We fit out substations in basements and plant rooms where oil is not allowed.
We want our own 1,000 kVA cast resin dry-type transformer for them.

1. Three-phase, 50 Hz, 10 kV to 400 V, group Dyn11, neutral brought out. Ratio within 0.5%. The 10 kV side must adjust by ±5% in 2.5% steps, with the unit dead.
2. Impedance 6%, within a tenth of that. It must stand a short circuit of 24 kA on the 400 V side for 2 s.
3. Losses of at most 1,270 W at no load and 7,310 W on load at 75 °C. Our customers' energy grade fixes both.
4. Winding rise of at most 100 K at 1,000 kVA with no powered cooling, and 1,400 kVA with it. The room's controller supplies 230 V, fused at 10 A, and reads six three-wire Pt100 sensors through a 19-pole M16 plug.
5. Tests: 35 kV AC and 75 kV impulse on the 10 kV side, 3 kV on the 400 V side.
6. It stands in a dry, locked room, so it needs no enclosure.
7. At most 1,800 mm long, 1,150 mm deep and 1,600 mm high, and 3,200 kg. It stands on floor bearers 820 mm apart between centres, with M12 anchors. A crane lifts it on two slings that lean up to 30° inward.
8. Cables: 400 V phases at the front or top, two M16 lug bolts at 44.45 mm pitch. Neutral on a 100 mm bar end, four M12, 50 mm across and 40 mm along. 10 kV at the rear on 40 mm bar ends, two M12 at 40 mm. Earth on an M12 stud.
9. 300 units a year, at a factory cost of at most €16,000 each.
10. We have coil winding, core cutting, resin casting, sheet metal, machining, welding and painting. Suppliers offer mouldings, metal castings, forgings, extrusions, rubber, plating and electrical parts.

# The design

**Volts, turns and iron**

Each 400 V phase carries 1,000,000 / (√3 × 400) = 1,443 A, and each delta-connected HV coil 33.3 A. With 6% impedance a dead short draws 1,443 / 0.06 = 24 kA, so the fault figure follows from the rating.

I take 16 LV turns, which gives 14.43 V a turn. With 692 HV turns the ratio is 43.25 against 43.30 wanted, 0.12% low. The core has 386 cm² of net steel, so the flux density is 14.43 / (4.44 × 50 × 0.0386) = 1.68 T. Fifteen turns would save copper but drive the same core to 1.80 T, and the no-load limit leaves no room for that.

The core has three limbs, built from six strip widths between 225 and 105 mm. A five-limb core would be lower, but the outer coils already reach 766 mm from the middle. Return limbs of half width bring the length to 2 × (766 + 113) = 1,758 mm, which leaves 21 mm a side inside 1,800 mm. That is less than I want between two coils, let alone to an earthed limb.

The cost target favours aluminium windings. They need about 1.6 times the section, so the LV foil alone grows by 10 mm radially. The yokes then need 80 mm more steel in all: 0.0386 × 0.08 × 7,650 = 24 kg, or 18 W at 0.75 W/kg. I estimate 1,260 W for the copper design, so only 10 W is spare. Copper stays, and the saving has to come from repeated parts.

**Keeping 75 kV away from 400 V**

The LV coil is foil, 690 × 1 mm, at 2.1 A/mm². The HV coil outside it is 6.3 × 3.15 mm strip in four sections, wound as double discs. Its taps sit at mid-height, level with the foil's middle, so that a fault gives little force along the limb.

From copper to copper there are 37 mm (36 mm at the outer LV lead's edges): 14 mm of air, a 3 mm barrier tube, 15 mm of air, then 4 mm of resin and glass, with the LV wrap making up the rest. I estimate 36 kV across each air gap at impulse, against 42 kV that it bears. Neighbouring HV coils are 492 mm across at a pitch of 520 mm, which leaves 28 mm of air. Resin covers the winding's ends by 39 mm.

All three HV bodies are the same casting. That is 900 a year from one mould design, which is where the cost target bites. Six inserts at the rear give 728, 710, 692, 675 or 658 turns, with one copper bridge moved by hand. A tap switch would add cost for a duty that the brief allows to be done dead.

**Getting 1,443 A past the yoke**

The outer coils' leads are turned 25° inward, to bars 350 mm from the middle. The star point could leave through a core window, but a conductor there adds part of a turn. I take it up between yoke and clamp and over the yoke, 115 mm clear of the middle terminal.

The phase bars are 75 × 10 mm. An outer one narrows to 489 mm² where it passes a pressure screw: 2.95 A/mm² in service and 49 A/mm² in a fault, which heats it by about 35 K in 2 s. Slots in the bars and 2 mm shims absorb the coils' position errors, so the insulators aren't strained.

**Squeezing, hanging and lifting**

Four S235 channels, 140 × 60 × 10 mm, clamp the yokes. Bolts through the yokes would cut the flux path. Mine pass beyond the core's ends, at 708 mm from the middle, plus one M12 through each tip of the centre limb, where little flux runs. That bolt is insulated from the rear clamp, so it closes no turn.

Twelve screws at 2.2 kN press the coils down through silicone pads, which follow their growth. Six slotted tie plates carry this and the lift. I size the lift for 2,830 kg with a factor of 1.5 for a snatch: (41.6 + 12 × 2.2) / 6 = 11.3 kN a plate. At the pin hole, (80 − 29.5) × 6 = 303 mm², so 37 MPa. With the whole lift on the outer four it is 49 MPa, against S235's 235 MPa.

With the sling at 30°, each lug takes 24 kN. The sideways 12 kN acts 60 mm above its weld. Bending gives 40 MPa on the 82 × 16 mm section and the upward pull 16 MPa, so 56 MPa together, against 205 MPa for 304; the eye's 576 mm² carries 42 MPa. Bridges and tie pins are stainless, because the neutral's current passes between the upper clamps and would heat magnetic steel.

**Air under the coils**

Natural draught must carry full load, so ducts run through the LV coil and both sides of the barrier. For 1,400 kVA I consider an axial fan under each coil on both sides: six motors and six feeds. One cross-flow fan a side needs two motors, and its 162 mm high case fits below the coils. Its drum is 1,145 mm long, and vanes in the lid turn the air 45° inward over the clamp.

The price is uneven air: the drum ends only 25 to 80 mm past the outer limbs' axes, so the far sides of the end coils get less. Their rise at 1,400 kVA stays open: the flow must be worked out, and baffles added if it falls short.

**Making 300 a year**

Core strips are sheared and stacked. Clamps are stock channel, sawn and drilled, with turned pins welded on. Feet, shelves, lugs and brackets are laser-cut plate, bent where needed. The fan lids, their meshes and the guards are punched, since each has many repeated openings. Coil blocks, insulators and HV bodies are cast epoxy, with draft on the HV bosses. Copper bars are cut, bent and mostly tinned or coated; studs are turned brass.

I buy the fan motors, drums, bearings, probes, sockets, rail terminals, glands and fasteners.

**Order of assembly**

The lower yoke and limbs are stacked, then tied, clamped and set on their feet. Lower blocks go on, then HV coils, barriers and the middle LV coil. The blocks under its star lead swing in before the outer LV coils come down. The upper yoke is then laced in, and the upper clamps go on, the rear one with the lifting bridges already on it. Pressure screws are set before the LV joints are tightened. Probe leads, terminals and HV links follow, then the fan cables, while the channels are still open, and finally the fans.

**Check against the brief**

1. Ratio: met, 0.12% low. Steps: met, 2.5 to 2.6%. Dyn11 and the neutral: met by the connections.
2. Impedance: I estimate 6.2%, to be tested. Short circuit: the phase bars' heating is small by the sum above, and the windings, at 35 and 28 A/mm², heat less; the rest of the path and the fault forces are to be tested, once the forces have been worked out.
3. Losses: I estimate 1,260 W and 7,200 W, and declare 8,550 W for the two together; to be tested. The first margin is under 1%, and a poor batch of steel would use it up, so the steel needs a lower guaranteed loss.
4. Rise: I estimate 97 K in the HV coil, only 3 K under the limit, to be tested; the LV coil's rise isn't worked out yet; 1,400 kVA is to be tested too. The fans draw 1.3 A of the 10 A. Six Pt100 probes and the 19-pole socket: met.
5. Voltage tests: to be tested.
6. Locked room: relied on. Live metal is bare, so nobody may enter with it live. The fans have their own supply, though, and can start while someone changes a tap on the dead unit. The fan lids' slots are 54 mm long and would let fingers through, so a punched mesh with openings 5 mm wide is welded over them, 37 mm above the drum. Its bars cover 2 mm in every 7, or 29% of the slots; this costs some air, so the 1,400 kVA test must be run with it fitted.
7. Size: met, 1,600 × 1,040 × 1,416 mm. Mass: met, 2,830 kg by my fuller sum, which I use for lifting. A nominal 2,500 kg would be 330 kg too low to plan a crane lift by, so the specification and the rating plate show 2,830 kg. Bearers at 820 mm and anchors: met. Slings: lugs and tie plates hold by the sums above; the bridges and their bolts are to be load tested.
8. Connections: met, all four kinds: lug holes 44.45 mm apart, neutral holes 50 × 40 mm, 10 kV holes 40 mm, and an M12 earth bolt.
9. Cost: not costed; before release, parts and hours must be summed against €16,000, and mould capacity against 900 castings a year. The single HV casting, three LV coils wound alike, stock channels and two fan motors serve it.
10. Shop: met; every process is in house or bought from the suppliers listed.

One point stays open in the frame. Only the yoke keeps a pair of clamps apart; there is no hard stop. Disc springs follow the stack as it settles, by up to 1.1 mm a bolt, but the bolts need retightening in service. The settling must be measured to set the interval, and the buyer has yet to say whether that suits.

design.py (build123d, millimetres) builds the pieces and their assembly, and ends with product, the parts list, where each made piece names the folder of its shop programs. Its other words: bodies: what moves as one, the first standing still; joins: how the copies of a body hold; joints: a tree, each at 0 in the pose drawn; order: each copy with the way it comes from, and how far; show: about six seconds of the product at work; yearly: how many are made in a year; spec: the ratings, loads, sizes and flows of such a product; drives: what moves each axis; tools: tool points with their payload; harnesses: wires and cables with their ends, holds and runs, cut to length. Part 1 of 6:

FILE: design.py
"""Cast resin dry-type transformer, 1000 kVA, 10 / 0.4 kV, Dyn11, with two cross-flow fans."""

from functools import cache
from math import acos, atan2, cos, degrees, dist, hypot, pi, radians, sin, sqrt, tan

from build123d import *


# ---------------------------------------------------------------- sizes

# Ratings
KVA, HV_VOLTS, LV_VOLTS, HERTZ, HV_CLASS_KV = 1000, 10000, 400, 50, 12
PACK_TURNS, HV_END_TURNS, HV_INNER_TURNS = (6, 5, 5), 153, 211
LV_TURNS = sum(PACK_TURNS)
TURN_VOLTS = LV_VOLTS / sqrt(3) / LV_TURNS
LV_AMPS, HV_COIL_AMPS = 1000 * KVA / sqrt(3) / LV_VOLTS, 1000 * KVA / 3 / HV_VOLTS
CORE_SHEET, FOIL_T, HV_STRIP = 0.23, 1, (6.3, 3.15)
LIFT_NEWTONS, SLING_LEAN = 24000, 30  # on each lug: half of 2,830 kg, on a sling that leans so far inward, times 1.5 for a snatch
# The five taps put 728, 710, 692, 675 or 658 HV turns in use: 10 kV +-2 x 2.5%, and a ratio of 43.25 on the middle one.
# The LV foil carries 2.1 A/mm2 and the HV strip 1.7; the impedance is 6.2% in each phase, and the load loss 7.2 kW at 75 C. The core, of 0.75 W/kg steel, loses 1.26 kW.
# An HV coil loses 1.4 kW at 120 C, and without the fans sheds that at a rise of 97 K.

# Fasteners: across flats, head, nut, washer (bore, outside, thickness), conical washer DIN 6796 and disc spring pressed flat
HEX = {6: (10, 4, 5.2), 8: (13, 5.3, 6.8), 10: (16, 6.4, 8.4), 12: (18, 7.5, 10.8), 16: (24, 10, 14.8)}
WASHER, HEAVY_WASHER = {10: (10.5, 20, 2), 12: (13, 24, 2.5), 16: (17, 30, 3)}, (13, 30, 6)
CONICAL = {5: (5.3, 11, 1.2), 6: (6.4, 14, 1.5), 8: (8.4, 18, 2), 10: (10.5, 23, 2.5), 12: (13, 29, 3)}
DISC_SPRING, NYLOC = (16.3, 31.5, 1.75), {6: 7, 10: 11.4, 12: 14.4, 16: 19.6}  # DIN 2093 A 31.5; the height of a self-locking nut
WELD_NUT = 13  # DIN 929 M16
PAN = {3: (5.6, 2.4), 4: (8, 3.1), 4.8: (9.1, 4), 5: (9.5, 3.7)}
THREAD_PITCH = {3: 0.5, 4: 0.7, 5: 0.8, 6: 1, 8: 1.25, 10: 1.5, 12: 1.75, 16: 2}
CLINCH, CLINCH_SHANK = {5: (6.4, 8.7, 2), 6: (8.7, 11, 4)}, 0.9  # hole, body, height
CLEAR = {3: 3.4, 4: 4.5, 5: 5.5, 6: 6.6, 8: 9, 10: 11, 12: 13.5, 16: 17.5}  # clearance holes
STUD_M, STUD_HOLE, DRILL_POINT = 16, 17, 118  # the HV studs' thread, and the hole in what lies on them
CROSS_M, FOOT_M, PEDESTAL_M, HANGER_M, PRESSURE_M, EARTH_M, BONDING_M = 16, 16, 12, 10, 12, 12, 10  # threads in the frame
CENTRE_M, JACK_M = 12, 12
BAR_M, LEAD_M, LAP_M = 12, 10, 4  # in the LV bars
CORE_LINK_M, BRACKET_M, CLIP_M, FAN_M, BOX_M, END_M, PLATE_M = 8, 8, 6, 6, 5, 5, 3  # of what is fitted to the frame

# Core: a stepped limb of 236, 386 cm2 net, 1.68 T at 14.43 V a turn
PITCH = 520
LIMBS_X = (-PITCH, 0, PITCH)
STEPS = ((225, 35), (210, 53), (190, 70), (165, 84), (135, 97), (105, 106))  # strip width, half stack
LAP = 6  # how far the mitres of every second packet are set off from the corner
CORE_HALF, CORE_Y = STEPS[0][0] / 2, STEPS[-1][1]
LOWER_YOKE_Z, UPPER_YOKE_Z = 200, 1220
LIMB_LENGTH, LIMB_Z = UPPER_YOKE_Z - LOWER_YOKE_Z, (UPPER_YOKE_Z + LOWER_YOKE_Z) / 2
CAP_R, CAP_COVER, CAP_FROM, CAP_X, CAP_END_R = 122, 4, STEPS[-2][0] / 2, 648, 18
BAND_W, LIMB_BAND_T, YOKE_BAND_T, CAP_TAPE_T = 50, 1, 1.5, 0.5
LIMB_BANDS_Z = (450, 710, 970)
LOWER_BAND_X = 345
LIMB_STICK_T, LIMB_STICK_W, LIMB_STICK_L, LIMB_STICK_MITRE = 15, 16, 705, 60
LIMB_STICK_AT = degrees(atan2((STEPS[1][0] - STEPS[2][0]) / 2, STEPS[2][1] - STEPS[1][1]))  # square to the bands, between the second and third step
LIMB_STICK_R = STEPS[1][0] / 2 * cos(radians(LIMB_STICK_AT)) + STEPS[1][1] * sin(radians(LIMB_STICK_AT)) + LIMB_BAND_T + LIMB_STICK_T / 2
TIE_W, TIE_T, TIE_END, TIE_SLOT, TIE_STRIP_W, TIE_STRIP_T = 80, 6, 33, 8, 90, 1
TIE_R, TIE_STRIP_OVER = 5, 3
TIE_Y = CORE_Y + TIE_STRIP_T + TIE_T
TIE_PINS_Z, TIE_PIN_D, TIE_SPIGOT_D = (LOWER_YOKE_Z + TIE_END, UPPER_YOKE_Z - TIE_END), 44, 28
TIE_SPIGOT_L, TIE_PIN_CHAMFER, TIE_PLAY = TIE_T - 0.5, 1, 1.5
TIE_PILOT, PILOT_HOLE = (7.9, 4), (8, 5)  # diameter and depth: they locate a pin on its clamp for welding
TIE_SPAN, TIE_Z = TIE_PINS_Z[1] - TIE_PINS_Z[0], sum(TIE_PINS_Z) / 2

# Clamps and lifting bridges
CLAMP_L, CLAMP_H, CLAMP_W, CLAMP_T = 1600, 140, 60, 10  # the stock channel has no fillets at its flanges' roots
WEB_IN = 145
WEB_OUT, FLANGE_Y = WEB_IN + CLAMP_T, 180
LOWER_Z, UPPER_Z = 216, 1230
LOWER_0, LOWER_1 = LOWER_Z - CLAMP_H / 2, LOWER_Z + CLAMP_H / 2
UPPER_0, UPPER_1 = UPPER_Z - CLAMP_H / 2, UPPER_Z + CLAMP_H / 2
CROSS_X, LOWER_BOLTS_Z, UPPER_BOLTS_Z, CROSS_BOLT_L = 708, (181, 257), (1195, 1264), 350
# Only the yoke keeps two clamps apart. Each cross bolt pulls 3.9 kN through disc springs, which follow the stack as it settles, and the
# centre bolt 24 kN: that is 40 kN, or 0.17 MPa, on a yoke. Tie pins and spacers put 10 kN on each mitred joint, and a jack screw 4 kN between two
CROSS_SPRINGS, CROSS_SPRING_H = 2, 1.9  # in series, each 2.45 high when free
SPACER_L, SPACER_H, SPACER_OFF = 100, 44, 28  # beyond a tie plate's end, so far from the yoke's middle; ground level with the tie pins' shoulders
CENTRE_BOLT_L, CENTRE_SLEEVE, CENTRE_BORE, CENTRE_HOLE, CENTRE_INSULATOR = 340, (16, 13), 17, 18, (13, 32, 3)
JACK_L, JACK_PAD, LOWER_JACK_X = 30, (BAND_W, 38, 25), PITCH / 2
TIE_PIN_L = WEB_IN - TIE_Y + TIE_SPIGOT_L
SHIELD_T, SHIELD_END, SHIELD_H, LOWER_SHIELD, UPPER_SHIELD = 3, 725, 60, (38, 272), (90, 1120)  # width, lower edge
BRIDGE_X0, BRIDGE_X1, BRIDGE_L, BRIDGE_T, BRIDGE_R = 652, 764, 400, 8, 6
CHEEK_W, CHEEK_H, CHEEK_T, RIB_T, RIB_X = 100, 65, 20, 12, 25
# A bridge is bolted to the front clamp. The rear clamp slides on its pin, whose nut can so draw that clamp onto the yoke
TAKE_UP, BRIDGE_PIN_D, BRIDGE_PIN_HOLE, BRIDGE_PIN_OVER, BRIDGE_STUD = 3, 24, 24.5, 6, 34
BRIDGE_PIN_L = BRIDGE_PIN_OVER + CHEEK_T + CLAMP_T
CENTRE_SLEEVE_L = WEB_IN + WEB_OUT - TAKE_UP - 1  # it still has end play when the clamps have closed by the whole take-up
LUG_W, LUG_T, LUG_EYE, LUG_EYE_Z = 82, 16, 46, 60
EARTH_X, EARTH_Y, EARTH_PAD, EARTH_PAD_R, EARTH_PAD_OUT = 706, 188, (60, 64, 8), 10, 2
EARTH_BAR_X, EARTH_BAR_W, EARTH_BAR_T, EARTH_BAR_BEND, EARTH_BAR_Y = -780, 40, 5, 8, (165, 260)
EARTH_BAR_BOLT_Y = EARTH_BAR_Y[0] + EARTH_BAR_W / 2
EARTH_BAR_PATH = tuple((y, z) for ys, z in ((EARTH_BAR_Y, UPPER_0 - EARTH_BAR_T / 2), (EARTH_BAR_Y[::-1], LOWER_1 + EARTH_BAR_T / 2)) for y in ys)
PLATE_T, PLATE_MARGIN, PLATE_R = 1, 5, 3
SMALL_PLATE, SMALL_PLATES_AT = (69, 72), ((-544, 1224), (-420, 1224))
RATING_PLATE, RATING_PLATE_AT = (139, 62), (551, 1234)
SEAL_D, SEAL_X, BONDING_Y = 24, 458, 188

# Feet and fan shelves
GAUGE, FOOT_L, SOLE_W, SOLE_T, SOLE_R = 820, 1040, 160, 8, 4
FOOT_W, FOOT_TOP, FOOT_T = 100, 72, 6
ANCHOR_X, ANCHOR_Y, ANCHOR_HOLE, ROLLER_Y, ROLLER_HOLE, FOOT_STUD_Y = 66, 472, 14, 480, 18, 425
PEDESTAL_W, PEDESTAL_BOLT_X, PEDESTAL_THREAD = 70, 18, 24
YOKE_PAD_L, YOKE_PAD_PLAY = 76, 1
SHELF_L, SHELF_FRONT, SHELF_BACK, SHELF_TOP, SHELF_T, SHELF_LIP = 1300, 400, 150, 117, 3, 18
PEDESTAL_GAP, NOTCH_R = 8, 5  # of a shelf's notch
SADDLE_Y, SADDLE_W, SADDLE_T, SADDLE_0, SADDLE_BOLT_Z = 372, 40, 6, 28, 48
SADDLE_PLAY = WASHER[FOOT_M][2]  # on each side of a foot; washers, picked to suit, fill it once the shelf is on
HANGER_X, HANGER_SIDE = 622, 40

# LV coil: three packs of foil with two ducts between them. The three coils are wound alike, with whole turns
COIL_0, COIL_1 = 350, 1070
COIL_H, EDGE_H = COIL_1 - COIL_0, 15
FOIL_H = COIL_H - 2 * EDGE_H
INNER_PACK, MIDDLE_PACK, OUTER_PACK = (137, 144), (152, 158), (166, 172)
DUCT, STICKS, STICK_W, STICK_WAIST = MIDDLE_PACK[0] - INNER_PACK[1], 16, 7, 4
FORMER_T, WRAP_T, CROSSOVER_W = 2, 1, 30
# Under the outer lead the inner duct narrows and the outer one closes, so that the lead leaves the whole gap to the HV coil
INNER_FLAT = INNER_PACK[1] + DUCT / 2
MIDDLE_FLAT = INNER_FLAT + MIDDLE_PACK[1] - MIDDLE_PACK[0]
FINISH_R, CLOSED_DUCT = MIDDLE_FLAT + OUTER_PACK[1] - OUTER_PACK[0], 22  # and the degrees to each side that have no sticks
LEAD_W, LEAD_T, LEAD_0 = 60, 10, COIL_0 + 10
START_R = 123.5
LEADS_AT = (25, 0, -25)  # degrees from the front, toward +x: a coil's two leads lie one behind the other, and it is turned to its phase bar
# At 75 kV the two gaps beside the barrier take 36 kV each, of the 42 that they bear
BARRIER_R, BARRIER_T, BARRIER_TOP = 187, 3, 1088

# HV coil: four sections of strip in double discs of 17 or 18 turns, wound inward and out again, so that each begins and ends outside
HV_IN, HV_OUT, FACE_HALF, FRONT_FACE, REAR_FACE = 205, 246, 70, 252, 264  # at 75 kV the 28 of air between two coils take 2.4 kV/mm, and bear 2.8
SECTION_IN, SECTION_OUT, SECTION_FLAT = 209, 239, (35, 66)
TAP_Z = (COIL_0 + COIL_1) / 2  # level with the LV foil's middle, so that a fault gives no force along the limb
DISC_PITCH, END_DISCS, INNER_DISCS, TAP_BREAK, LINK_BREAK = 14, 9, 12, 30, 12
END_SECTION_H, INNER_SECTION_H = END_DISCS * DISC_PITCH, INNER_DISCS * DISC_PITCH
INNER_SECTION_Z = (TAP_BREAK + INNER_SECTION_H) / 2
LINK_Z = TAP_BREAK / 2 + INNER_SECTION_H + LINK_BREAK / 2
END_SECTION_Z = LINK_Z + (LINK_BREAK + END_SECTION_H) / 2
WINDING_END = END_SECTION_Z + END_SECTION_H / 2
MESH_T, MESH_COVER = SECTION_IN - HV_IN, 20
HV_SPACERS, HV_SPACER, END_SPACER_H = 6, (24, 12), COIL_H / 2 - WINDING_END  # round the coil, at each end and break
LINK_WINDOW, TAP_WINDOW, TERMINAL_WINDOW = (66, 80), (136, 150), (60, 100)  # in the outer mesh
MESH_H, MESH_0 = COIL_H - 2 * MESH_COVER, COIL_0 + MESH_COVER - TAP_Z
STUDS_Z, CAP_STUD, NUT_STUD = (-185, 201), (6, 21), (-18, -21)  # the middle of each pair, and its two studs about that
STUD_BACK = 247
STUD_D, STUD_FACE, STUD_THREAD, STUD_BOSS = 22, 286, 32, (26, 22)
BOSS_BEAD, BOSS_RIM_R, FACE_PROUD, COIL_CHAMFER = 2, 3, 1, 1
STUD_CHAMFER, STUD_GROOVE, INSERT_GROOVE = 1.5, (2, 6), (1, 4)  # depth and width of the grooves that anchor them in the resin
LINK_W, LINK_T, COLLAR_D, COLLAR_T, TERMINAL_WASHER_D = 42, 4, 36, 5, 32
SLEEVE_NUT_D, SLEEVE_NUT_L, SLEEVE_NUT_R, SLEEVE_HEX_D, SLEEVE_HEX_L = 32, 33, 2.5, 26, 11
TERMINAL_D, TERMINAL_FACE, TERMINAL_THREAD, TERMINAL_Z, TERMINAL_BOSS = 28, 310, 34, 281, (30, 22)
TAP_X, TAP_STEP, TAP_D, TAP_BACK, TAP_FACE, TAP_BOSS = 28, 25, 16, 253, 277, (18, 14)
TAP_M, TAP_THREAD = 10, 16
TAP_LEAD_W, TAP_LEAD_T, TAP_LEAD_FOOT, TAP_LEAD_RAMP = 6, 3, 10, 15
SHORT_TAP_LEAD, MIDDLE_TAP_LEAD, LONG_TAP_LEAD, LINE_LEAD, LINK_LEAD = 30, 56, 96, 42, 30  # from the insert or stud to the middle of the foot
# Each tap: its section (1 is the upper), its insert's steps up, the double discs that it leaves out, its lead, and the side that this leans to.
# Each step of the bridge up the zigzag of inserts leaves out one more: 18 turns at a section's first, 17 at its second
TAPS = ((1, 2.5, 2, SHORT_TAP_LEAD, -1), (1, 0.5, 1, SHORT_TAP_LEAD, -1), (1, -1.5, 0, MIDDLE_TAP_LEAD, 1),
        (-1, -2.5, 0, MIDDLE_TAP_LEAD, -1), (-1, -0.5, 1, SHORT_TAP_LEAD, 1), (-1, 1.5, 2, LONG_TAP_LEAD, 1))
TAP_BRIDGE_W, TAP_BRIDGE_T = 24, 4
DELTA_D, DELTA_WALL, DELTA_FLAT, DELTA_TAPER, DELTA_END = 20, 2, 45, 24, 20
DRAIN_D, DRAIN_AT = 4, 80  # from a tube's end; they let the plating bath out
POST_AF, POST_L, POST_STUD = 30, 140, 26
HV_PAD_W, HV_PAD_T, HV_PAD_R, HV_PAD_SIDE, HV_PAD_OUT = 40, 8, 8, 50, 110
SHORT_DELTA_SPAN, LONG_DELTA_SPAN = (hypot(k * PITCH, 2 * TERMINAL_Z) for k in (1, 2))
SIGN_W, SIGN_0, SIGN_FOOT, SIGN_H, LABEL_T = 76, 701, 26, 93, 0.4

# Blocks
BLOCK_AT, BLOCK_W, BLOCK_IN, BLOCK_OUT, TAIL_W, TAIL_IN = 40, 64, 153, 258, 44, 125
# The screws, set to 2.2 kN, squeeze each pad by 1.4: the outer ones are silicone of 70 Shore A, the inner ones of 35.
# That is 2.8 of travel on a coil, which grows 1.4 more than its tie plates when hot
PAD_SHEET, PAD_T, PAD_R = 8, 6.6, 3
BLOCK_PAD, OUTER_PAD, PADS_R = (36, 34), (20, 44), (155, 234)  # the screw bears between them, and so on both coils
PIP_D, PIP_H, PIPS_R, PAD_GRIP = 5, 4, (163, PADS_R[1]), 0.4
TOP_BLOCK_H, TAIL_DROP, BOSS_D, BOSS_H, SEAT_D, SEAT_T, SEAT_DEPTH = 48, 2, 34, 20, 18, 5, 10
BASE_TIER_H, NECK_W, NECK_OUT, PEG_D, PEG_L = 40, 52, 248, 12, 8
BLOCK_R = 2
PEG_PLAY, SEAT_PLAY, PROBE_PLAY = 1, 1, 1
TAB_H, TAB_W, TAB_IN, TAB_PLAY = 12, 40, 175, 1
BARRIER_PLAY, BARRIER_END = 0.4, 5  # round the barrier, which is thin and gives, and over it, so that the screws never bear on it
LEAD_BLOCK_BACK = 148  # from the limbs' plane
SCREW_R, SCREW_L, LONG_SCREW_L, THIN_NUT = 225, 45, 50, 6
SCREW_DX, SCREW_Y = SCREW_R * sin(radians(BLOCK_AT)), SCREW_R * cos(radians(BLOCK_AT))
SCREW_0 = COIL_1 + TOP_BLOCK_H + BOSS_H - SEAT_DEPTH + SEAT_T
PROBE_R, PROBE_D, PROBE_DOWN, PROBE_UP, PROBE_COLLAR = INNER_PACK[1] + DUCT / 2, 5, 170, 80, (9, 2)
PROBE_TUBE_L, PROBE_TUBE_WALL, PROBE_TUBE_R = 180, 1, 1.5

# The probes' leads are tied to ledges between the upper yoke and its clamps, and pass the yoke's left end under the lifting bridge
PROBE_LEAD_D, TRUNK_D = 3, 10  # one lead, and the six in their sleeve
LEDGE_L, LEDGE_SIDE, LEDGE_T, LEDGE_Z = 20, 35, 3, UPPER_YOKE_Z + SPACER_OFF + SPACER_H / 2
LEDGE_HOLE, LEDGE_HOLES = 4.5, (12, 24)  # for a tie, from the angle's heel
MIDDLE_LANE, TIP_LANE = sum(LEDGE_HOLES) / 2, 31  # a tie goes through both holes, or through the outer one and round the tip
LEDGE_PAST_PROBE, LEDGE_PAST_STAR, SPAN_LEDGES_X, RIB_LEDGE_Y = 33, 55, (-582, -315, -220, -40, 458), 50
REAR_LEDGES_AT = ((-582, LEDGE_Z), (-458, LEDGE_Z), (-385, UPPER_1 + 10))  # the last lifts the leads over the clamp's edge

# LV bars. A path is the middle line of a bar in y and z.
BAR_X, BAR_W, BAR_T, BAR_BACK, BAR_TOP = 350, 75, 10, 220, 1298
BARS_X, BAR_Y, BAR_BOLTS_Z = (-BAR_X, 0, BAR_X), BAR_BACK + BAR_T / 2, (1204, 1272)
TIGHT_BEND, EASY_BEND, PASS_Z, LEG_Y, SCREW_GAP = 12, 20, 1146, 140, 28
BAR_FLARE = (1072, 1087)  # where the middle bar widens
BAR_SLIT, SLIT_Z = 7.5, (1135, 1080)  # in the middle bar; as narrow as the laser cuts it
SENSE_SCREW_Z = 1176
# A coil is turned until its phase bar is in line. Slots take up the rest and its height, and up to two shims more or one less its distance
BAR_SLOT, LEAD_SLOT, TERMINAL_HOLE, SHIM_T = (20, 16), (20, 14), 20, 2
FINISH_Y, START_Y = FINISH_R + LEAD_T / 2, START_R + LEAD_T / 2
# An outer coil's two leads each have an arm that reaches inward under the clamp: one to its phase bar, one to the star lead
ARM_0, FINISH_ARM_TOP, FINISH_ARM_END, FINISH_ARM_Y = 1095, 1150, 338, LEG_Y - BAR_T
NEUTRAL_ARM_TOPS, NEUTRAL_ARM_RAMP, NEUTRAL_ARM_Y, NEUTRAL_KNEE_X = (1146, 1155), (75, 90), (97, START_Y - LEAD_T), 302
JOINT_X, JOINT_Z, LEAD_BOLT_PITCH, LEAD_BARRIER_H = 262, 1125, 26, 82
OUTER_BAR_PATH = ((-BAR_Y, BAR_TOP), (-BAR_Y, PASS_Z), (-LEG_Y, PASS_Z), (-LEG_Y, ARM_0))
MIDDLE_BAR_PATH = ((-BAR_Y, BAR_TOP), (-BAR_Y, 1160), (-FINISH_Y, 1104), (-FINISH_Y, LEAD_0))
TERMINAL_T, TERMINAL_BEND, TERMINAL_0, TERMINAL_TOP, JOGGLE_Y, JOGGLE_Z = 8, 10, 1254, 1416, 216, (1305, 1325)
TERMINAL_Y = BAR_BACK + BAR_T + TERMINAL_T / 2
JOGGLE_PATH = ((-TERMINAL_Y, TERMINAL_0), (-TERMINAL_Y, JOGGLE_Z[0]), (-JOGGLE_Y, JOGGLE_Z[1]))
FLAT_KNEE, FLAT_END, FLAT_Z = 198, 107, 1345  # the middle terminal lies 41 over the earthed clamp: room for M16 nuts, and 5.5 of air
UPRIGHT_TERMINAL_PATH = (*JOGGLE_PATH, (-JOGGLE_Y, TERMINAL_TOP))
FLAT_TERMINAL_PATH = (*JOGGLE_PATH[:2], (-FLAT_KNEE, FLAT_Z), (-FLAT_END, FLAT_Z))
LUG_HOLE, LUG_END, NEMA_PITCH = 17, 20, 44.45  # M16 cable lugs at the NEMA pitch
BAR_END = (20, 60)  # holes of a standard bar end, from its end
WIRE_HOLE, WIRE_HOLE_X, WIRE_HOLE_END, WIRE_HOLE_PITCH, LAP_SCREW_X, LAP_SCREW_Z = 7, 22, 9, 30, 25, 1286
INSULATOR_Z, INSULATOR_L, INSULATOR_CORE_R, SHED_R, SHEDS, SHED_PITCH, SHED_T = 1250, BAR_BACK - SHIM_T - WEB_OUT, 26, 33, 6, 7, 4
SHED_WIDE, SHED_TAPER, SHED_0 = 100, 2, 5
INSULATOR_RISE, INSULATOR_DROP, HEAD_W, LOBE_R = 10, 4, 88, 15
HEAD_T = 10  # the head stands clear of the flange's tip, so that an insulator bears on its foot alone
INSERT_D, INSERT_L, INSERT_M, INSERT_COVER = 18, 22, BAR_M, 5
INSULATOR_BOLT_L = 25  # set with thread locker, by an open spanner from above between yoke and clamp
NEUTRAL_W, NEUTRAL_T, NEUTRAL_R, NEUTRAL_X0, NEUTRAL_X1, NEUTRAL_BOLT_Z = 100, 8, 4, -CLAMP_L / 2, 390, 25  # its cable leaves at the frame's end, clear of the HV pads
NEUTRAL_POSTS_X = (-620, -BAR_X, BAR_X)
NEUTRAL_Z, NEUTRAL_FACE = sum(BAR_BOLTS_Z) / 2, BAR_BACK + NEUTRAL_T
STAR_FORK_Z, STAR_ARM_Z, STAR_BEND = 1097, 1171, 5  # the star lead forks round the tie pin, and passes over the blocks
STAR_X, STAR_T, STAR_LAP_Z, STAR_BOLT_Z, STAR_TOP_Z = 190, 8, (1298, 1336), 1316, 1345  # the link lies 115 beside the middle terminal
LINK_WRAP_T, LINK_WRAP_Y = 2, (-100, 212)
BRACE_SIDE, BRACES_AT = 30, ((-STAR_X, 1186), (STAR_X, 1186), (STAR_X, LEDGE_Z - 15))
STAR_Y = START_R - STAR_T / 2
STAR_PATH = ((-STAR_Y, STAR_LAP_Z[0]), (-STAR_Y, STAR_TOP_Z), (NEUTRAL_FACE + STAR_T / 2, STAR_TOP_Z), (NEUTRAL_FACE + STAR_T / 2, NEUTRAL_Z - NEUTRAL_W / 2))

GRIP_D, GRIP_L, GRIP_R, CORE_LINK_Z, GRIP_NECK_D, CORE_LINK_HALF = 52, 166, 4, 1380, 18, 128
STAND_X, STAND_T, STAND_W, STAND_OVER, STAND_CHAMFER, STAND_THREAD = 100, 16, 30, 12, 5, 20
STRAP_X, STRAP_T, STRAP_W, STRAP_Y, STRAP_TUCK, STRAP_OVER = STAND_X + STAND_T / 2 + HEX[CORE_LINK_M][2], 1, 30, 102, 40, 31
STRAP_LIFT, STRAP_EYE_W, TEST_HOLE_UP = 10, 40, 17
TAIL_X, TAIL_TOP, TAIL_0 = -150, UPPER_1 + STRAP_LIFT + STRAP_W, UPPER_YOKE_Z + STEPS[-1][0] / 2 - STRAP_TUCK
BOND_T, BOND_R, BOND_BOLT_X, BOND_END = 2, 10, 140, 12
SENSOR_BOX, SENSOR_BOX_X, BOX_WALL, SOCKET_Z, SENSOR_GLAND_Z = (50, 50, 80), -230, 3, 62, 21
SENSOR_SCREW_X, SENSOR_BOSS, SENSOR_THREAD = 11, (10, 14), 12
BOX_R, BOX_POST, LID_SCREW_IN, LID_THREAD = 4, 8, 5, 10

# Fans, about the drum's axis; the guard is toward -y
FAN_Y, FAN_Z, FAN_X, FAN_FRONT, FAN_BACK, FAN_TOP = 300, 190, 633, -90, 92, 89
FAN_BOTTOM = SHELF_TOP - FAN_Z
END_T, END_FLANGE, CASE_T, GUARD_T = 2, 24, 1.2, 1
CASE_X, CASE_SCREW_X = FAN_X - 2 * END_T, FAN_X - END_FLANGE / 2 - 1
FRONT_IN, BACK_IN, TOP_IN, BOTTOM_IN = FAN_FRONT + END_T, FAN_BACK - END_T, FAN_TOP - END_T, FAN_BOTTOM + END_T
LID_SCREW_Z, FAN_EARTH_Z, STAY_Z, SCROLL_SCREW_Z, REAR_SCREW_Z, TOP_SCREW_Y, SCREW_LAND = 72, 50, -6, -60, 76, 60, 8
LID_PATH = ((FRONT_IN + CASE_T / 2, LID_SCREW_Z - SCREW_LAND), (FRONT_IN + CASE_T / 2, TOP_IN - CASE_T / 2), (BACK_IN - CASE_T / 2, TOP_IN - CASE_T / 2), (BACK_IN - CASE_T / 2, REAR_SCREW_Z - SCREW_LAND))
SCROLL_PATH = ((FRONT_IN + CASE_T / 2, SCROLL_SCREW_Z + SCREW_LAND), (FRONT_IN + CASE_T / 2, BOTTOM_IN + CASE_T / 2), (BACK_IN - 1.5 * CASE_T, BOTTOM_IN + CASE_T / 2), (BACK_IN - 1.5 * CASE_T, REAR_SCREW_Z + 7))
GUARD_TOP, GUARD_BOTTOM, GUARD_NOSE = TOP_IN - CASE_T - GUARD_T / 2, BOTTOM_IN + CASE_T + GUARD_T / 2, FRONT_IN + GUARD_T / 2
GUARD_PATH = ((-56, GUARD_TOP), (-70, GUARD_TOP), (GUARD_NOSE, STAY_Z + SCREW_LAND), (GUARD_NOSE, STAY_Z - SCREW_LAND), (-52, GUARD_BOTTOM), (-38, GUARD_BOTTOM))
TONGUE_PATH = ((-25, TOP_IN - 1.5 * CASE_T), (0, TOP_IN - 1.5 * CASE_T), (18, 53), (2, 56))
SCROLL_R, SCROLL_NOTCH, LID_LIP, BEND_RELIEF = 85, 13, 9, 1.6
VENT, VENT_PITCH, VENT_FIELDS, VENT_X0, VENT_FROM_NOSE = (7.5, 5), (10, 7.3), ((111, 7), (120, 6)), -587, 11  # the fields are columns and rows
# The outlet is a field of vanes, lanced down from the lid, which turn the air over the lower clamp into the coils' ducts
VANE, VANE_PITCH, VANES, VANE_ANGLE, OUTLET_X, OUTLET_Y = (54, 15), (58, 18), (20, 4), 45, -25, 46.5
LID_MESH, LID_MESH_T, LID_OPENING, LID_OPENING_PITCH, LID_OPENINGS = (1165, 79), 1, (5, 16), 7, (165, 4)  # it lies on the lid, between the end plates' flanges
FAN_LABEL, FAN_LABEL_X = 58, 561
MIDDLE_SCREW_Y = (GUARD_PATH[0][0] + GUARD_PATH[1][0]) / 2  # through the lid into the guard's lip
GUARD_HOLES = (((-310, 65), (0, 65), (310, 65)), ((0, 57),))  # small holes in each facet, along it and from the nose
STAY_W, STAY_T, STAY_EYE = 7, 3, 12
TIE_RODS, TIE_ROD_OVER, FAN_FEET_Y = ((-45, 72), (76, 72), (76, -60), (-36, -60)), 14, (-70, 62)
TIE_ROD_L = 2 * (FAN_X + TIE_ROD_OVER)
FAN_FOOT_HOLE, TAPPING_PILOT, TAPPING_CLEAR = 7, 3.7, 5.2
DRUM_R, DRUM_X0, DRUM_X1, DRUM_BAYS, BLADES, BLADE_IN, SHAFT_D = 50, -600, 545, 6, 24, 39, 12
DISC_T, STUB_D, HUB_D, HUB_L, SHAFT_FLAT, SHAFT_IN = 1.5, 16, 30, 25, 1, 20
HUB_BORE, HUB_DEPTH, HUB_END, HUB_M = SHAFT_D + 0.03, SHAFT_IN + 2, DRUM_X1 + 16, 6  # the hub slides on, and a set screw bears on the shaft's flat
HUB_SCREW_X, HUB_SCREW_L = (DRUM_X1 + HUB_END) / 2, (HUB_D - SHAFT_D) / 2 + SHAFT_FLAT
JOURNAL_D, SHAFT_CHAMFER, BEARING_FLOAT = SHAFT_D + 0.01, 0.5, 1.5  # k5 for a 6001, whose outer ring floats as the drum grows
CAP_VENTS, CAP_VENT_PCD, CAP_VENT = 10, 44, (16, 6, 5)  # length, width, depth
RING_D, RING_T, MOTOR_D, MOTOR_IN, MOTOR_CAP_D, MOTOR_CAP_T, MOTOR_PCD = 100, 12, 72, 565, 97, 18, 85
RING_BORE, MOTOR_HOLE, END_CHAMFER, CAP_DISH, CAP_THREAD = MOTOR_D + 0.2, MOTOR_D + 2, 1.5, (66, 3), 13
BEARING_D, BEARING_W, BEARING_X, HOUSING_SPIGOT, SEAT_LEAD_IN = 28, 8, FAN_X + RING_T + 2, 4, 1
BEARING_SEAT, BEARING_RELIEF = (BEARING_D + 0.02, HOUSING_SPIGOT + BEARING_X + BEARING_W + BEARING_FLOAT - FAN_X - RING_T), (24, 1)  # H7 for a 6001; diameter, depth

# The fans' terminal box, between the lower clamps at the left end
FAN_BOX, FAN_BOX_X, FAN_BOX_Z, FAN_BOX_SCREW, INLET_DOWN = (60, 120, 120), -731, 219, 42, 41
BRACKET_T, BRACKET_FOOT, BRACKET_BOLT_Z, GLAND_X, GROMMET_X, GROMMET_HOLE, GROMMET_ROOM = 5, 58, 32, -763, -668, 14, 22
RAIL_L, RAIL_W, RAIL_TROUGH, RAIL_H, RAIL_T, RAIL_HOLE = 100, 35, 27, 7.5, 1, 5.3  # DIN rail 35 x 7.5
DIN_RECESS, DIN_HOOKS, DIN_SLOT, DIN_DEPTH, TERMINAL_CHAMFER, WIRE_ENTRY = 35.2, 32.6, 1.1, 3, 10, (4.5, 8)  # a DIN foot, and what stands on it
TERMINAL_BLOCK, END_STOP = (40, 8, 56), (32, 8, 46)  # depth, width, height
# The two fuses stand side by side, and so do the two neutrals: a plug-in jumper joins each pair, and no clamp takes more than one wire
END_STOPS_Y, EARTHS_Y, FUSES_Y, NEUTRALS_Y = ([(k - 3.5) * TERMINAL_BLOCK[1] for k in places] for places in ((0, 7), (1, 6), (2, 3), (4, 5)))
JUMPER, JUMPER_PIN = (14, 4, 3), (3, 12)  # length, width and height of its back; diameter and length of a pin
# The rail's screws bear through the box's plastic floor, so the earth has a stud of its own in the bracket, which stands through a hole in that floor
PE_STUD_M, PE_STUD_L, PE_STUD_Y, PE_STUD_ROOM, RING_LUG_T = 6, 20, 34, 20, 0.8

# The fans' cables lie in the lower clamps' channels, and each ends in a socket behind its fan's motor end
SHEATH_D, SHEATH_IN, MOTOR_BUSH = 7, 2, (12, 5)  # a cable of 3 x 0.75, how far its sheath reaches past a gland, and the bush that it leaves a motor by
GLAND_L, GLAND_THREAD, PANEL_M, PANEL_THREAD, PANEL_HOLE, PANEL_NUT = 22, 6, 16, 16, 16.3, (19, 3)  # sockets and inlet have M16 x 1.5
FAN_SOCKET_X, FAN_SOCKET_Z, FAN_SOCKET_NOSE, FAN_SOCKET_BOOT, FAN_SOCKET_MOUTH, FAN_SOCKET_INSERT = 540, 200, 12, (15, 24), (12, 10), 8  # M12 power, IEC 61076-2-111
SOCKET_BRACKET_T, SOCKET_BRACKET_W, SOCKET_BRACKET_END, SOCKET_BRACKET_FOOT, SOCKET_BRACKET_R, SOCKET_BOLT_X, SOCKET_BOLT_Z = 2, 44, 16, 30, 4, 19, 12
CLIP_W, CLIP_T, CLIP_REACH, CLIP_X0, CLIP_PITCH, FRONT_CLIP_COUNT, END_CLIP_X = 12, 1.5, 15, -560, 120, 9, -660
CABLE_Y, CABLE_Z = WEB_OUT + CLIP_T + SHEATH_D / 2, 258  # high on the web, out of the way of a spanner on the jack screws and the centre bolt
FRONT_CLIPS, REAR_CLIPS = [(CLIP_X0 + k * CLIP_PITCH, CABLE_Z) for k in range(FRONT_CLIP_COUNT)], [(END_CLIP_X, FAN_BOX_Z), (CLIP_X0, CABLE_Z)]

# ---------------------------------------------------------------- helpers

ON = (Align.CENTER, Align.CENTER, Align.MIN)
UNDER = (Align.CENTER, Align.CENTER, Align.MAX)
UP, DOWN, LEFT, RIGHT, FRONT, REAR = (0, 0, 1), (0, 0, -1), (-1, 0, 0), (1, 0, 0), (0, -1, 0), (0, 1, 0)
SIDES = (-1, 1)


def facing(point, way):
    """A place whose z points along way."""
    return Location(Plane(point, x_dir=REAR if way[0] else RIGHT, z_dir=way))


def bearing(angle):
    """Turns +x to so many degrees from the front of a coil, toward its right."""
    return Rot(0, 0, angle - 90)


def polar(r, angle):
    return r * cos(radians(angle)), r * sin(radians(angle))


def drill(points, way, d, depth):
    """Holes in the piece being built, from points on a face that looks along way."""
    with Locations(*[facing(p, way) for p in points]):
        Cylinder(d / 2, depth, align=UNDER, mode=Mode.SUBTRACT)


def core_drill(d):
    return round(d - THREAD_PITCH[d] + 0.01, 1)


def point_length(d):
    return d / 2 / tan(radians(DRILL_POINT / 2))


def drilled_depth(d, thread):
    """To the drill's tip, under a blind thread."""
    return thread + 2 * THREAD_PITCH[d] + point_length(core_drill(d))


def drill_blind(points, way, d, depth):
    """Holes that end in the drill's point, under their depth."""
    drill(points, way, d, depth)
    with Locations(*[facing(p, way) * Pos(0, 0, -depth) for p in points]):
        Cone(0, d / 2, point_length(d), align=UNDER, mode=Mode.SUBTRACT)


def tap_blind(points, way, d, thread):
    """Blind tapped holes in the piece being built; the drill goes two pitches deeper."""
    drill(points, way, d, thread)
    drill_blind(points, way, core_drill(d), thread + 2 * THREAD_PITCH[d])


def bent(path, t, radii, plane=Plane.YZ):
    """The section of a strip along its middle line, with the inside radius of each bend."""
    points = [Vector(p) for p in path]
    ways = [(b - a).normalized() for a, b in zip(points, points[1:])]
    normals = [Vector(-w.Y, w.X) for w in ways]
    mitres = [normals[0], *[(a + b) / (1 + a.dot(b)) for a, b in zip(normals, normals[1:])], normals[-1]]
    left, right = ([p + m * (side * t / 2) for p, m in zip(points, mitres)] for side in (1, -1))
    with BuildSketch() as section:
        Polygon(*right, *left[::-1], align=None)
        for k, radius in enumerate(radii, 1):
            inside, outside = (left, right) if ways[k - 1].cross(ways[k]).Z > 0 else (right, left)
            fillet(section.vertices().sort_by_distance(outside[k])[0], radius + t)
            fillet(section.vertices().sort_by_distance(inside[k])[0], radius)
    return plane * section.sketch


def padded_circle(r, pads):
    """A circle with flats (direction, half width, reach) that run into it on tangents."""
    spans = [degrees(atan2(half, reach) + acos(r / hypot(half, reach))) for _, half, reach in pads]
    with BuildSketch() as outline:
        with BuildLine():
            for k, ((way, half, reach), span) in enumerate(zip(pads, spans)):
                corners = [polar(hypot(half, reach), way + s * degrees(atan2(half, reach))) for s in SIDES]
                Polyline(polar(r, way - span), *corners, polar(r, way + span))
                following = (k + 1) % len(pads)
                CenterArc((0, 0), r, way + span, (pads[following][0] - spans[following] - way - span) % 360)
        make_face()
    return outline.sketch


def flatted_circle(r, flat):
    with BuildSketch() as outline:
        Circle(r)
        split(bisect_by=Plane.YZ.offset(flat), keep=Keep.BOTTOM)
    return outline.sketch


def skin(inner, t, height):
    """A wound layer of t round an outline."""
    with BuildPart() as layer:
        with BuildSketch():
            add(inner)
            offset(amount=t)
            add(inner, mode=Mode.SUBTRACT)
        extrude(amount=height)
    return layer.part


def tube(outer, inner, length):
    with BuildPart() as piece:
        Cylinder(outer / 2, length, align=ON)
        Hole(inner / 2)
    return piece.part


def slab(length, width, height):
    with BuildPart() as piece:
        Box(length, width, height, align=ON)
    return piece.part


def anchor(d, length, groove):
    """The body of what is cast in, under z = 0: knurled against turning, grooved against pulling out."""
    depth, width = groove
    with BuildPart() as body:
        Cylinder(d / 2, length, align=UNDER)
        with BuildSketch(Plane.XZ), Locations((d / 2, -length / 2)):
            Rectangle(2 * depth, width)
        revolve(axis=Axis.Z, mode=Mode.SUBTRACT)
    return body.part


def mirrored(piece, plane=Plane.YZ):
    with BuildPart() as other:
        add(piece)
        mirror(about=plane, mode=Mode.REPLACE)
    return other.part


# ---------------------------------------------------------------- core


def stacked(outline):
    """Packets of mitred strips, stacked along y; outline(h, lap) is the strip of half width h."""
    # The step-lap joints shift from packet to packet, not from sheet to sheet
    with BuildPart() as stack:
        for k, (width, half) in enumerate(STEPS):
            under = STEPS[k - 1][1] if k else 0
            with BuildSketch(Plane.XZ.offset(under)):
                Polygon(*outline(width / 2, LAP * (k % 2)), align=None)
            extrude(amount=half - under)
        mirror(about=Plane.XZ)
    return stack.part


def yoke_strip(h, lap):
    end = PITCH + lap
    return [(end + h, h), (-end - h, h), (h - end, -h), (-h - lap, -h), (0, lap), (h + lap, -h), (end - h, -h)]


def outer_strip(h, lap):
    end = LIMB_LENGTH / 2 - lap
    return [(h, end + h), (-h, end - h), (-h, h - end), (h, -end - h)]


def centre_strip(h, lap):
    end = LIMB_LENGTH / 2 + lap
    return [(0, end), (-h, end - h), (-h, h - end), (0, -end), (h, h - end), (h, end - h)]


@cache
def make_lower_yoke():
    return stacked(yoke_strip)


@cache
def make_upper_yoke():
    strips = make_lower_yoke()
    with BuildPart() as yoke:
        add(strips)
        # The earth tail is laid in between two sheets as they are laced, and a yoke spacer then presses them onto it
        with Locations((TAIL_X, STRAP_Y + STRAP_T / 2, STEPS[-1][0] / 2)):
            Box(STRAP_W, STRAP_T, STRAP_TUCK, align=UNDER, mode=Mode.SUBTRACT)
    return yoke.part


@cache
def make_outer_limb():
    return stacked(outer_strip)

@cache
def make_centre_limb():
    strips = stacked(centre_strip)
    with BuildPart() as limb:
        add(strips)
        # The centre bolts pass through the strips' tips, which carry little flux
        drill([(0, CORE_Y, z - LIMB_Z) for z in TIE_PINS_Z], REAR, CENTRE_HOLE, 2 * CORE_Y)
    return limb.part


def cap_section():
    with BuildSketch() as section:
        Circle(CAP_R)
        with Locations((0, CAP_FROM)):
            Rectangle(2 * CAP_R, CORE_HALF + CAP_COVER - CAP_FROM, align=(Align.CENTER, Align.MIN), mode=Mode.INTERSECT)
    return section.sketch


@cache
def make_yoke_cap():
    """Black resin that seals the edges of the upper yoke's sheets."""
    section = cap_section()
    with BuildPart() as cap:
        extrude(Plane.YZ * section, amount=CAP_X, both=True)
        with BuildSketch(Plane.XZ):
            RectangleRounded(2 * CAP_X, 2 * (CORE_HALF + CAP_COVER), CAP_END_R)
        extrude(amount=CAP_R, both=True, mode=Mode.INTERSECT)
        for width, half in STEPS:
            Box(2 * (PITCH + LAP) + width, 2 * half, width, mode=Mode.SUBTRACT)
    return cap.part


@cache
def make_cap_tape():
    """A strip of insulating tape across the cap, behind the middle terminal."""
    layer = skin(cap_section(), CAP_TAPE_T, BAND_W)
    with BuildPart() as tape:
        add(layer)
        split(bisect_by=Plane.ZX.offset(CAP_FROM + CAP_COVER))
    return tape.part


@cache
def make_yoke_band():
    side = [*[(half, -width / 2) for width, half in STEPS], (CORE_Y, STEPS[-1][0] / 2), (sqrt(CAP_R**2 - CAP_FROM**2), CAP_FROM)]
    crown = cap_section()
    with BuildSketch() as girth:
        Polygon(*side, *[(-x, y) for x, y in side[::-1]], align=None)
        add(crown)
    return skin(girth.sketch, YOKE_BAND_T, BAND_W)


@cache
def make_lower_yoke_band():
    """Binds the lower yoke in a window"""
    side = [(half, -width / 2) for width, half in STEPS] + [(half, width / 2) for width, half in STEPS[::-1]]
    with BuildSketch() as girth:
        Polygon(*side, *[(-x, y) for x, y in side[::-1]], align=None)
    return skin(girth.sketch, YOKE_BAND_T, BAND_W)


@cache
def make_limb_band():
    quarter = [*[(width / 2, half) for width, half in STEPS], (TIE_W / 2, TIE_Y)]
    upper = quarter + [(-x, y) for x, y in quarter[::-1]]
    with BuildSketch() as girth:
        Polygon(*upper, *[(-x, -y) for x, y in upper], align=None)
    return skin(girth.sketch, LIMB_BAND_T, BAND_W)


@cache
def make_limb_stick():
    """Four guide an LV coil onto its limb, and keep it within 1.5 of the middle. The mitre is the lead-in"""
    half, tip = LIMB_STICK_T / 2, LIMB_STICK_T * tan(radians(LIMB_STICK_MITRE))
    with BuildPart() as stick:
        with BuildSketch(Plane.XZ):
            Polygon((-half, 0), (half, 0), (half, LIMB_STICK_L - tip), (-half, LIMB_STICK_L), align=None)
        extrude(amount=LIMB_STICK_W / 2, both=True)
    return stick.part


@cache
def make_tie_strip():
    return slab(TIE_STRIP_W, TIE_SPAN + 2 * (TIE_END + TIE_STRIP_OVER), TIE_STRIP_T)


@cache
def make_centre_tie_strip():
    plain = make_tie_strip()
    with BuildPart() as strip:
        add(plain)
        drill([(0, z - TIE_Z, TIE_STRIP_T) for z in TIE_PINS_Z], UP, CENTRE_HOLE, TIE_STRIP_T)
    return strip.part


@cache
def make_tie_plate():
    with BuildPart() as plate:
        with BuildSketch():
            RectangleRounded(TIE_W, TIE_SPAN + 2 * TIE_END, TIE_R)
            SlotOverall(TIE_SPAN - 2 * TIE_END, TIE_SLOT, rotation=90, mode=Mode.SUBTRACT)  # against eddy currents
            # The coils' pressure keeps the plate in tension, so each pin bears on the far side of its hole
            with GridLocations(0, TIE_SPAN - TIE_PLAY, 1, 2):
                Circle((TIE_SPIGOT_D + TIE_PLAY) / 2, mode=Mode.SUBTRACT)
        extrude(amount=TIE_T)
    return plate.part


def shouldered_pin():
    """Its shoulder presses a tie plate onto the core's joint."""
    with BuildPart() as pin:
        Cylinder(TIE_PIN_D / 2, TIE_PIN_L - TIE_SPIGOT_L, align=ON)
        Cylinder(TIE_SPIGOT_D / 2, TIE_PIN_L, align=ON)
        chamfer(pin.edges().sort_by(Axis.Z)[-1], TIE_PIN_CHAMFER)
    return pin.part


@cache
def make_tie_pin():
    shank = shouldered_pin()
    with BuildPart() as pin:
        add(shank)
        Cylinder(TIE_PILOT[0] / 2, TIE_PILOT[1], align=UNDER)
    return pin.part


@cache
def make_centre_pin():
    """A tie pin that is bored for the centre bolt; a mandrel locates it on its clamp for welding."""
    shank = shouldered_pin()
    with BuildPart() as pin:
        add(shank)
        Hole(CENTRE_BORE / 2)
    return pin.part


@cache
def make_centre_sleeve():
    """The centre bolt touches the front clamp only, so that it closes no turn round the yoke."""
    return tube(*CENTRE_SLEEVE, CENTRE_SLEEVE_L)


@cache
def make_centre_insulator():
    bore, outside, t = CENTRE_INSULATOR
    return tube(outside, bore, t)


@cache
def make_yoke_spacer():
    return slab(SPACER_L, SPACER_H, WEB_IN - CORE_Y)


@cache
def make_jack_pad():
    return slab(*JACK_PAD)


@cache
def make_yoke_pad():
    """A step under each packet of the lower yoke, which is bedded on them in epoxy paste"""
    with BuildPart() as pad:
        Box(YOKE_PAD_L, 2 * CORE_Y, LOWER_YOKE_Z - STEPS[-1][0] / 2 - FOOT_TOP, align=ON)
        with Locations((0, 0, LOWER_YOKE_Z - FOOT_TOP)):
            for width, half in STEPS[:-1]:
                Box(YOKE_PAD_L, 2 * (half + YOKE_PAD_PLAY), width, mode=Mode.SUBTRACT)
    return pad.part


@cache
def make_lower_shield():
    """A flash barrier on the HV side, between an outer coil and the cross bolts."""
    return slab(LOWER_SHIELD[0], SHIELD_H, SHIELD_T)


@cache
def make_upper_shield():
    return slab(UPPER_SHIELD[0], SHIELD_H, SHIELD_T)


# ---------------------------------------------------------------- frame

SCREWS_X = [x + s * SCREW_DX for x in LIMBS_X for s in SIDES]
PLATE_SCREWS = [(x + i * (w / 2 - PLATE_MARGIN), z + j * (h / 2 - PLATE_MARGIN))
                for (w, h), (x, z) in [*[(SMALL_PLATE, at) for at in SMALL_PLATES_AT], (RATING_PLATE, RATING_PLATE_AT)]
                for i in SIDES for j in SIDES]
PEDESTAL_BOLTS_X = [s * GAUGE / 2 + i * PEDESTAL_BOLT_X for s in SIDES for i in SIDES]
SENSOR_SCREWS_X = [SENSOR_BOX_X + s * SENSOR_SCREW_X for s in SIDES]
LOWER_JACKS, UPPER_JACKS = ([(s * x, z) for s in SIDES] for x, z in ((LOWER_JACK_X, LOWER_YOKE_Z), (BAR_X, TIE_PINS_Z[1])))


def clamp(side, middle, pins_z, jacks, web, bottom, top):
    """A channel with its back on y = 0 and its flanges toward side. Holes are (x, z, d) in the web and (x, reach, d) in the flanges."""
    with BuildPart() as channel:
        with BuildSketch(Plane.YZ):
            with Locations((side * CLAMP_W / 2, 0)):
                Rectangle(CLAMP_W, CLAMP_H)
            with Locations((side * (CLAMP_W / 2 + CLAMP_T), 0)):
                Rectangle(CLAMP_W, CLAMP_H - 2 * CLAMP_T, mode=Mode.SUBTRACT)
        extrude(amount=CLAMP_L / 2, both=True)
        centre = (0, pins_z, CLEAR[CENTRE_M if side < 0 else CENTRE_SLEEVE[0]])
        for x, z, d in (*web, centre, *[(*at, JACK_M) for at in jacks]):
            drill([(x, 0, z - middle)], (0, -side, 0), d, CLAMP_T)
        drill_blind([(x, 0, pins_z - middle) for x in LIMBS_X[::2]], (0, -side, 0), *PILOT_HOLE)
        for holes, way in ((bottom, DOWN), (top, UP)):
            for x, reach, d in holes:
                drill([(x, side * (reach - WEB_IN), way[2] * CLAMP_H / 2)], way, d, CLAMP_T)
    return channel.part


def cross_holes(heights, d=CLEAR[CROSS_M]):
    return [(s * CROSS_X, z, d) for s in SIDES for z in heights]


def insulator_holes(places):
    return [(x, INSULATOR_Z, CLEAR[INSERT_M]) for x in places]


def cable_holes(side, grommet_x, clips):
    """In a lower clamp's web, for a fan cable's grommet, clips and socket bracket."""
    screws = [(x, z - CLIP_REACH) for x, z in clips] + [(-side * (FAN_SOCKET_X + SOCKET_BOLT_X), FAN_SOCKET_Z + s * SOCKET_BOLT_Z) for s in SIDES]
    return [(grommet_x, FAN_BOX_Z, GROMMET_HOLE), *[(x, z, CLIP_M) for x, z in screws]]


EARTH_BAR_HOLE = [(EARTH_BAR_X, EARTH_BAR_BOLT_Y, CLEAR[EARTH_M])]
PRESSURE_HOLES = [(x, SCREW_Y, PRESSURE_M) for x in SCREWS_X]
PEG_HOLES = [(x, SCREW_Y, PEG_D + PEG_PLAY) for x in SCREWS_X]
BASE_HOLES = [(x, FLANGE_Y, CLEAR[PEDESTAL_M]) for x in PEDESTAL_BOLTS_X] + [(s * HANGER_X, FLANGE_Y, CLEAR[HANGER_M]) for s in SIDES]


@cache
def make_upper_front_clamp():
    web = cross_holes(UPPER_BOLTS_Z) + insulator_holes(BARS_X) + [(x, z, PLATE_M) for x, z in PLATE_SCREWS]
    return clamp(-1, UPPER_Z, TIE_PINS_Z[1], UPPER_JACKS, web, PRESSURE_HOLES + [(x, BONDING_Y, BONDING_M) for x in LIMBS_X], [])


@cache
def make_upper_rear_clamp():
    top = [(s * STAND_X, FLANGE_Y, CLEAR[CORE_LINK_M]) for s in SIDES] + [(BOND_BOLT_X, FLANGE_Y, CORE_LINK_M)]
    top += [(x, FLANGE_Y, CLEAR[BOX_M]) for x in SENSOR_SCREWS_X]
    web = cross_holes(UPPER_BOLTS_Z[:1]) + cross_holes(UPPER_BOLTS_Z[1:], BRIDGE_PIN_HOLE) + insulator_holes(NEUTRAL_POSTS_X)
    return clamp(1, UPPER_Z, TIE_PINS_Z[1], UPPER_JACKS, web, PRESSURE_HOLES + EARTH_BAR_HOLE, top)


@cache
def make_lower_front_clamp():
    web = cross_holes(LOWER_BOLTS_Z) + cable_holes(-1, GROMMET_X, FRONT_CLIPS)
    bottom = BASE_HOLES + [(EARTH_X, EARTH_Y, CLEAR[EARTH_M])]
    return clamp(-1, LOWER_Z, TIE_PINS_Z[0], LOWER_JACKS, web, bottom, PEG_HOLES)


@cache
def make_lower_rear_clamp():
    web = cross_holes(LOWER_BOLTS_Z) + cable_holes(1, GLAND_X, REAR_CLIPS)
    web += [(GLAND_X, FAN_BOX_Z + s * BRACKET_BOLT_Z, BRACKET_M) for s in SIDES]
    return clamp(1, LOWER_Z, TIE_PINS_Z[0], LOWER_JACKS, web, BASE_HOLES, PEG_HOLES + EARTH_BAR_HOLE)


@cache
def make_earth_pad():
    with BuildPart() as pad:
        with BuildSketch():
            with Locations((0, -EARTH_PAD_OUT)):
                RectangleRounded(*EARTH_PAD[:2], EARTH_PAD_R)
            Circle(CLEAR[EARTH_M] / 2, mode=Mode.SUBTRACT)
        extrude(amount=EARTH_PAD[2])
    return pad.part


@cache
def make_earth_bar():
    """Bonds the upper frame to the lower one, with 200 mm2 of copper for 24 kA"""
    section = bent(EARTH_BAR_PATH, EARTH_BAR_T, (EARTH_BAR_BEND, EARTH_BAR_BEND))
    with BuildPart() as bar:
        extrude(section, amount=EARTH_BAR_W / 2, both=True)
        drill([(0, EARTH_BAR_BOLT_Y, UPPER_0)], UP, CLEAR[EARTH_M], UPPER_0 - LOWER_1)
    return bar.part


@cache
def make_bridge_plate():
    with BuildPart() as plate:
        with BuildSketch():
            with Locations(((BRIDGE_X0 + BRIDGE_X1) / 2 - CROSS_X, 0)):
                RectangleRounded(BRIDGE_X1 - BRIDGE_X0, BRIDGE_L, BRIDGE_R)
        extrude(amount=BRIDGE_T)
    return plate.part


@cache
def make_bridge_rib():
    return slab(2 * (WEB_IN - CHEEK_T) - TAKE_UP, CHEEK_H, RIB_T)


def cheek_plate(hole):
    with BuildPart() as cheek:
        with Locations((0, UPPER_1 - CHEEK_H / 2 - UPPER_BOLTS_Z[1])):
            Box(CHEEK_W, CHEEK_H, CHEEK_T, align=UNDER)
        Hole(hole / 2)
    return cheek.part


@cache
def make_bridge_cheek():
    return cheek_plate(CROSS_M)


@cache
def make_pin_cheek():
    return cheek_plate(BRIDGE_PIN_D)


@cache
def make_bridge_pin():
    with BuildPart() as pin:
        Cylinder(CROSS_M / 2, BRIDGE_STUD, align=ON)
        chamfer(pin.edges().sort_by(Axis.Z)[-1], STUD_CHAMFER)
        Cylinder(BRIDGE_PIN_D / 2, BRIDGE_PIN_L, align=UNDER)
    return pin.part
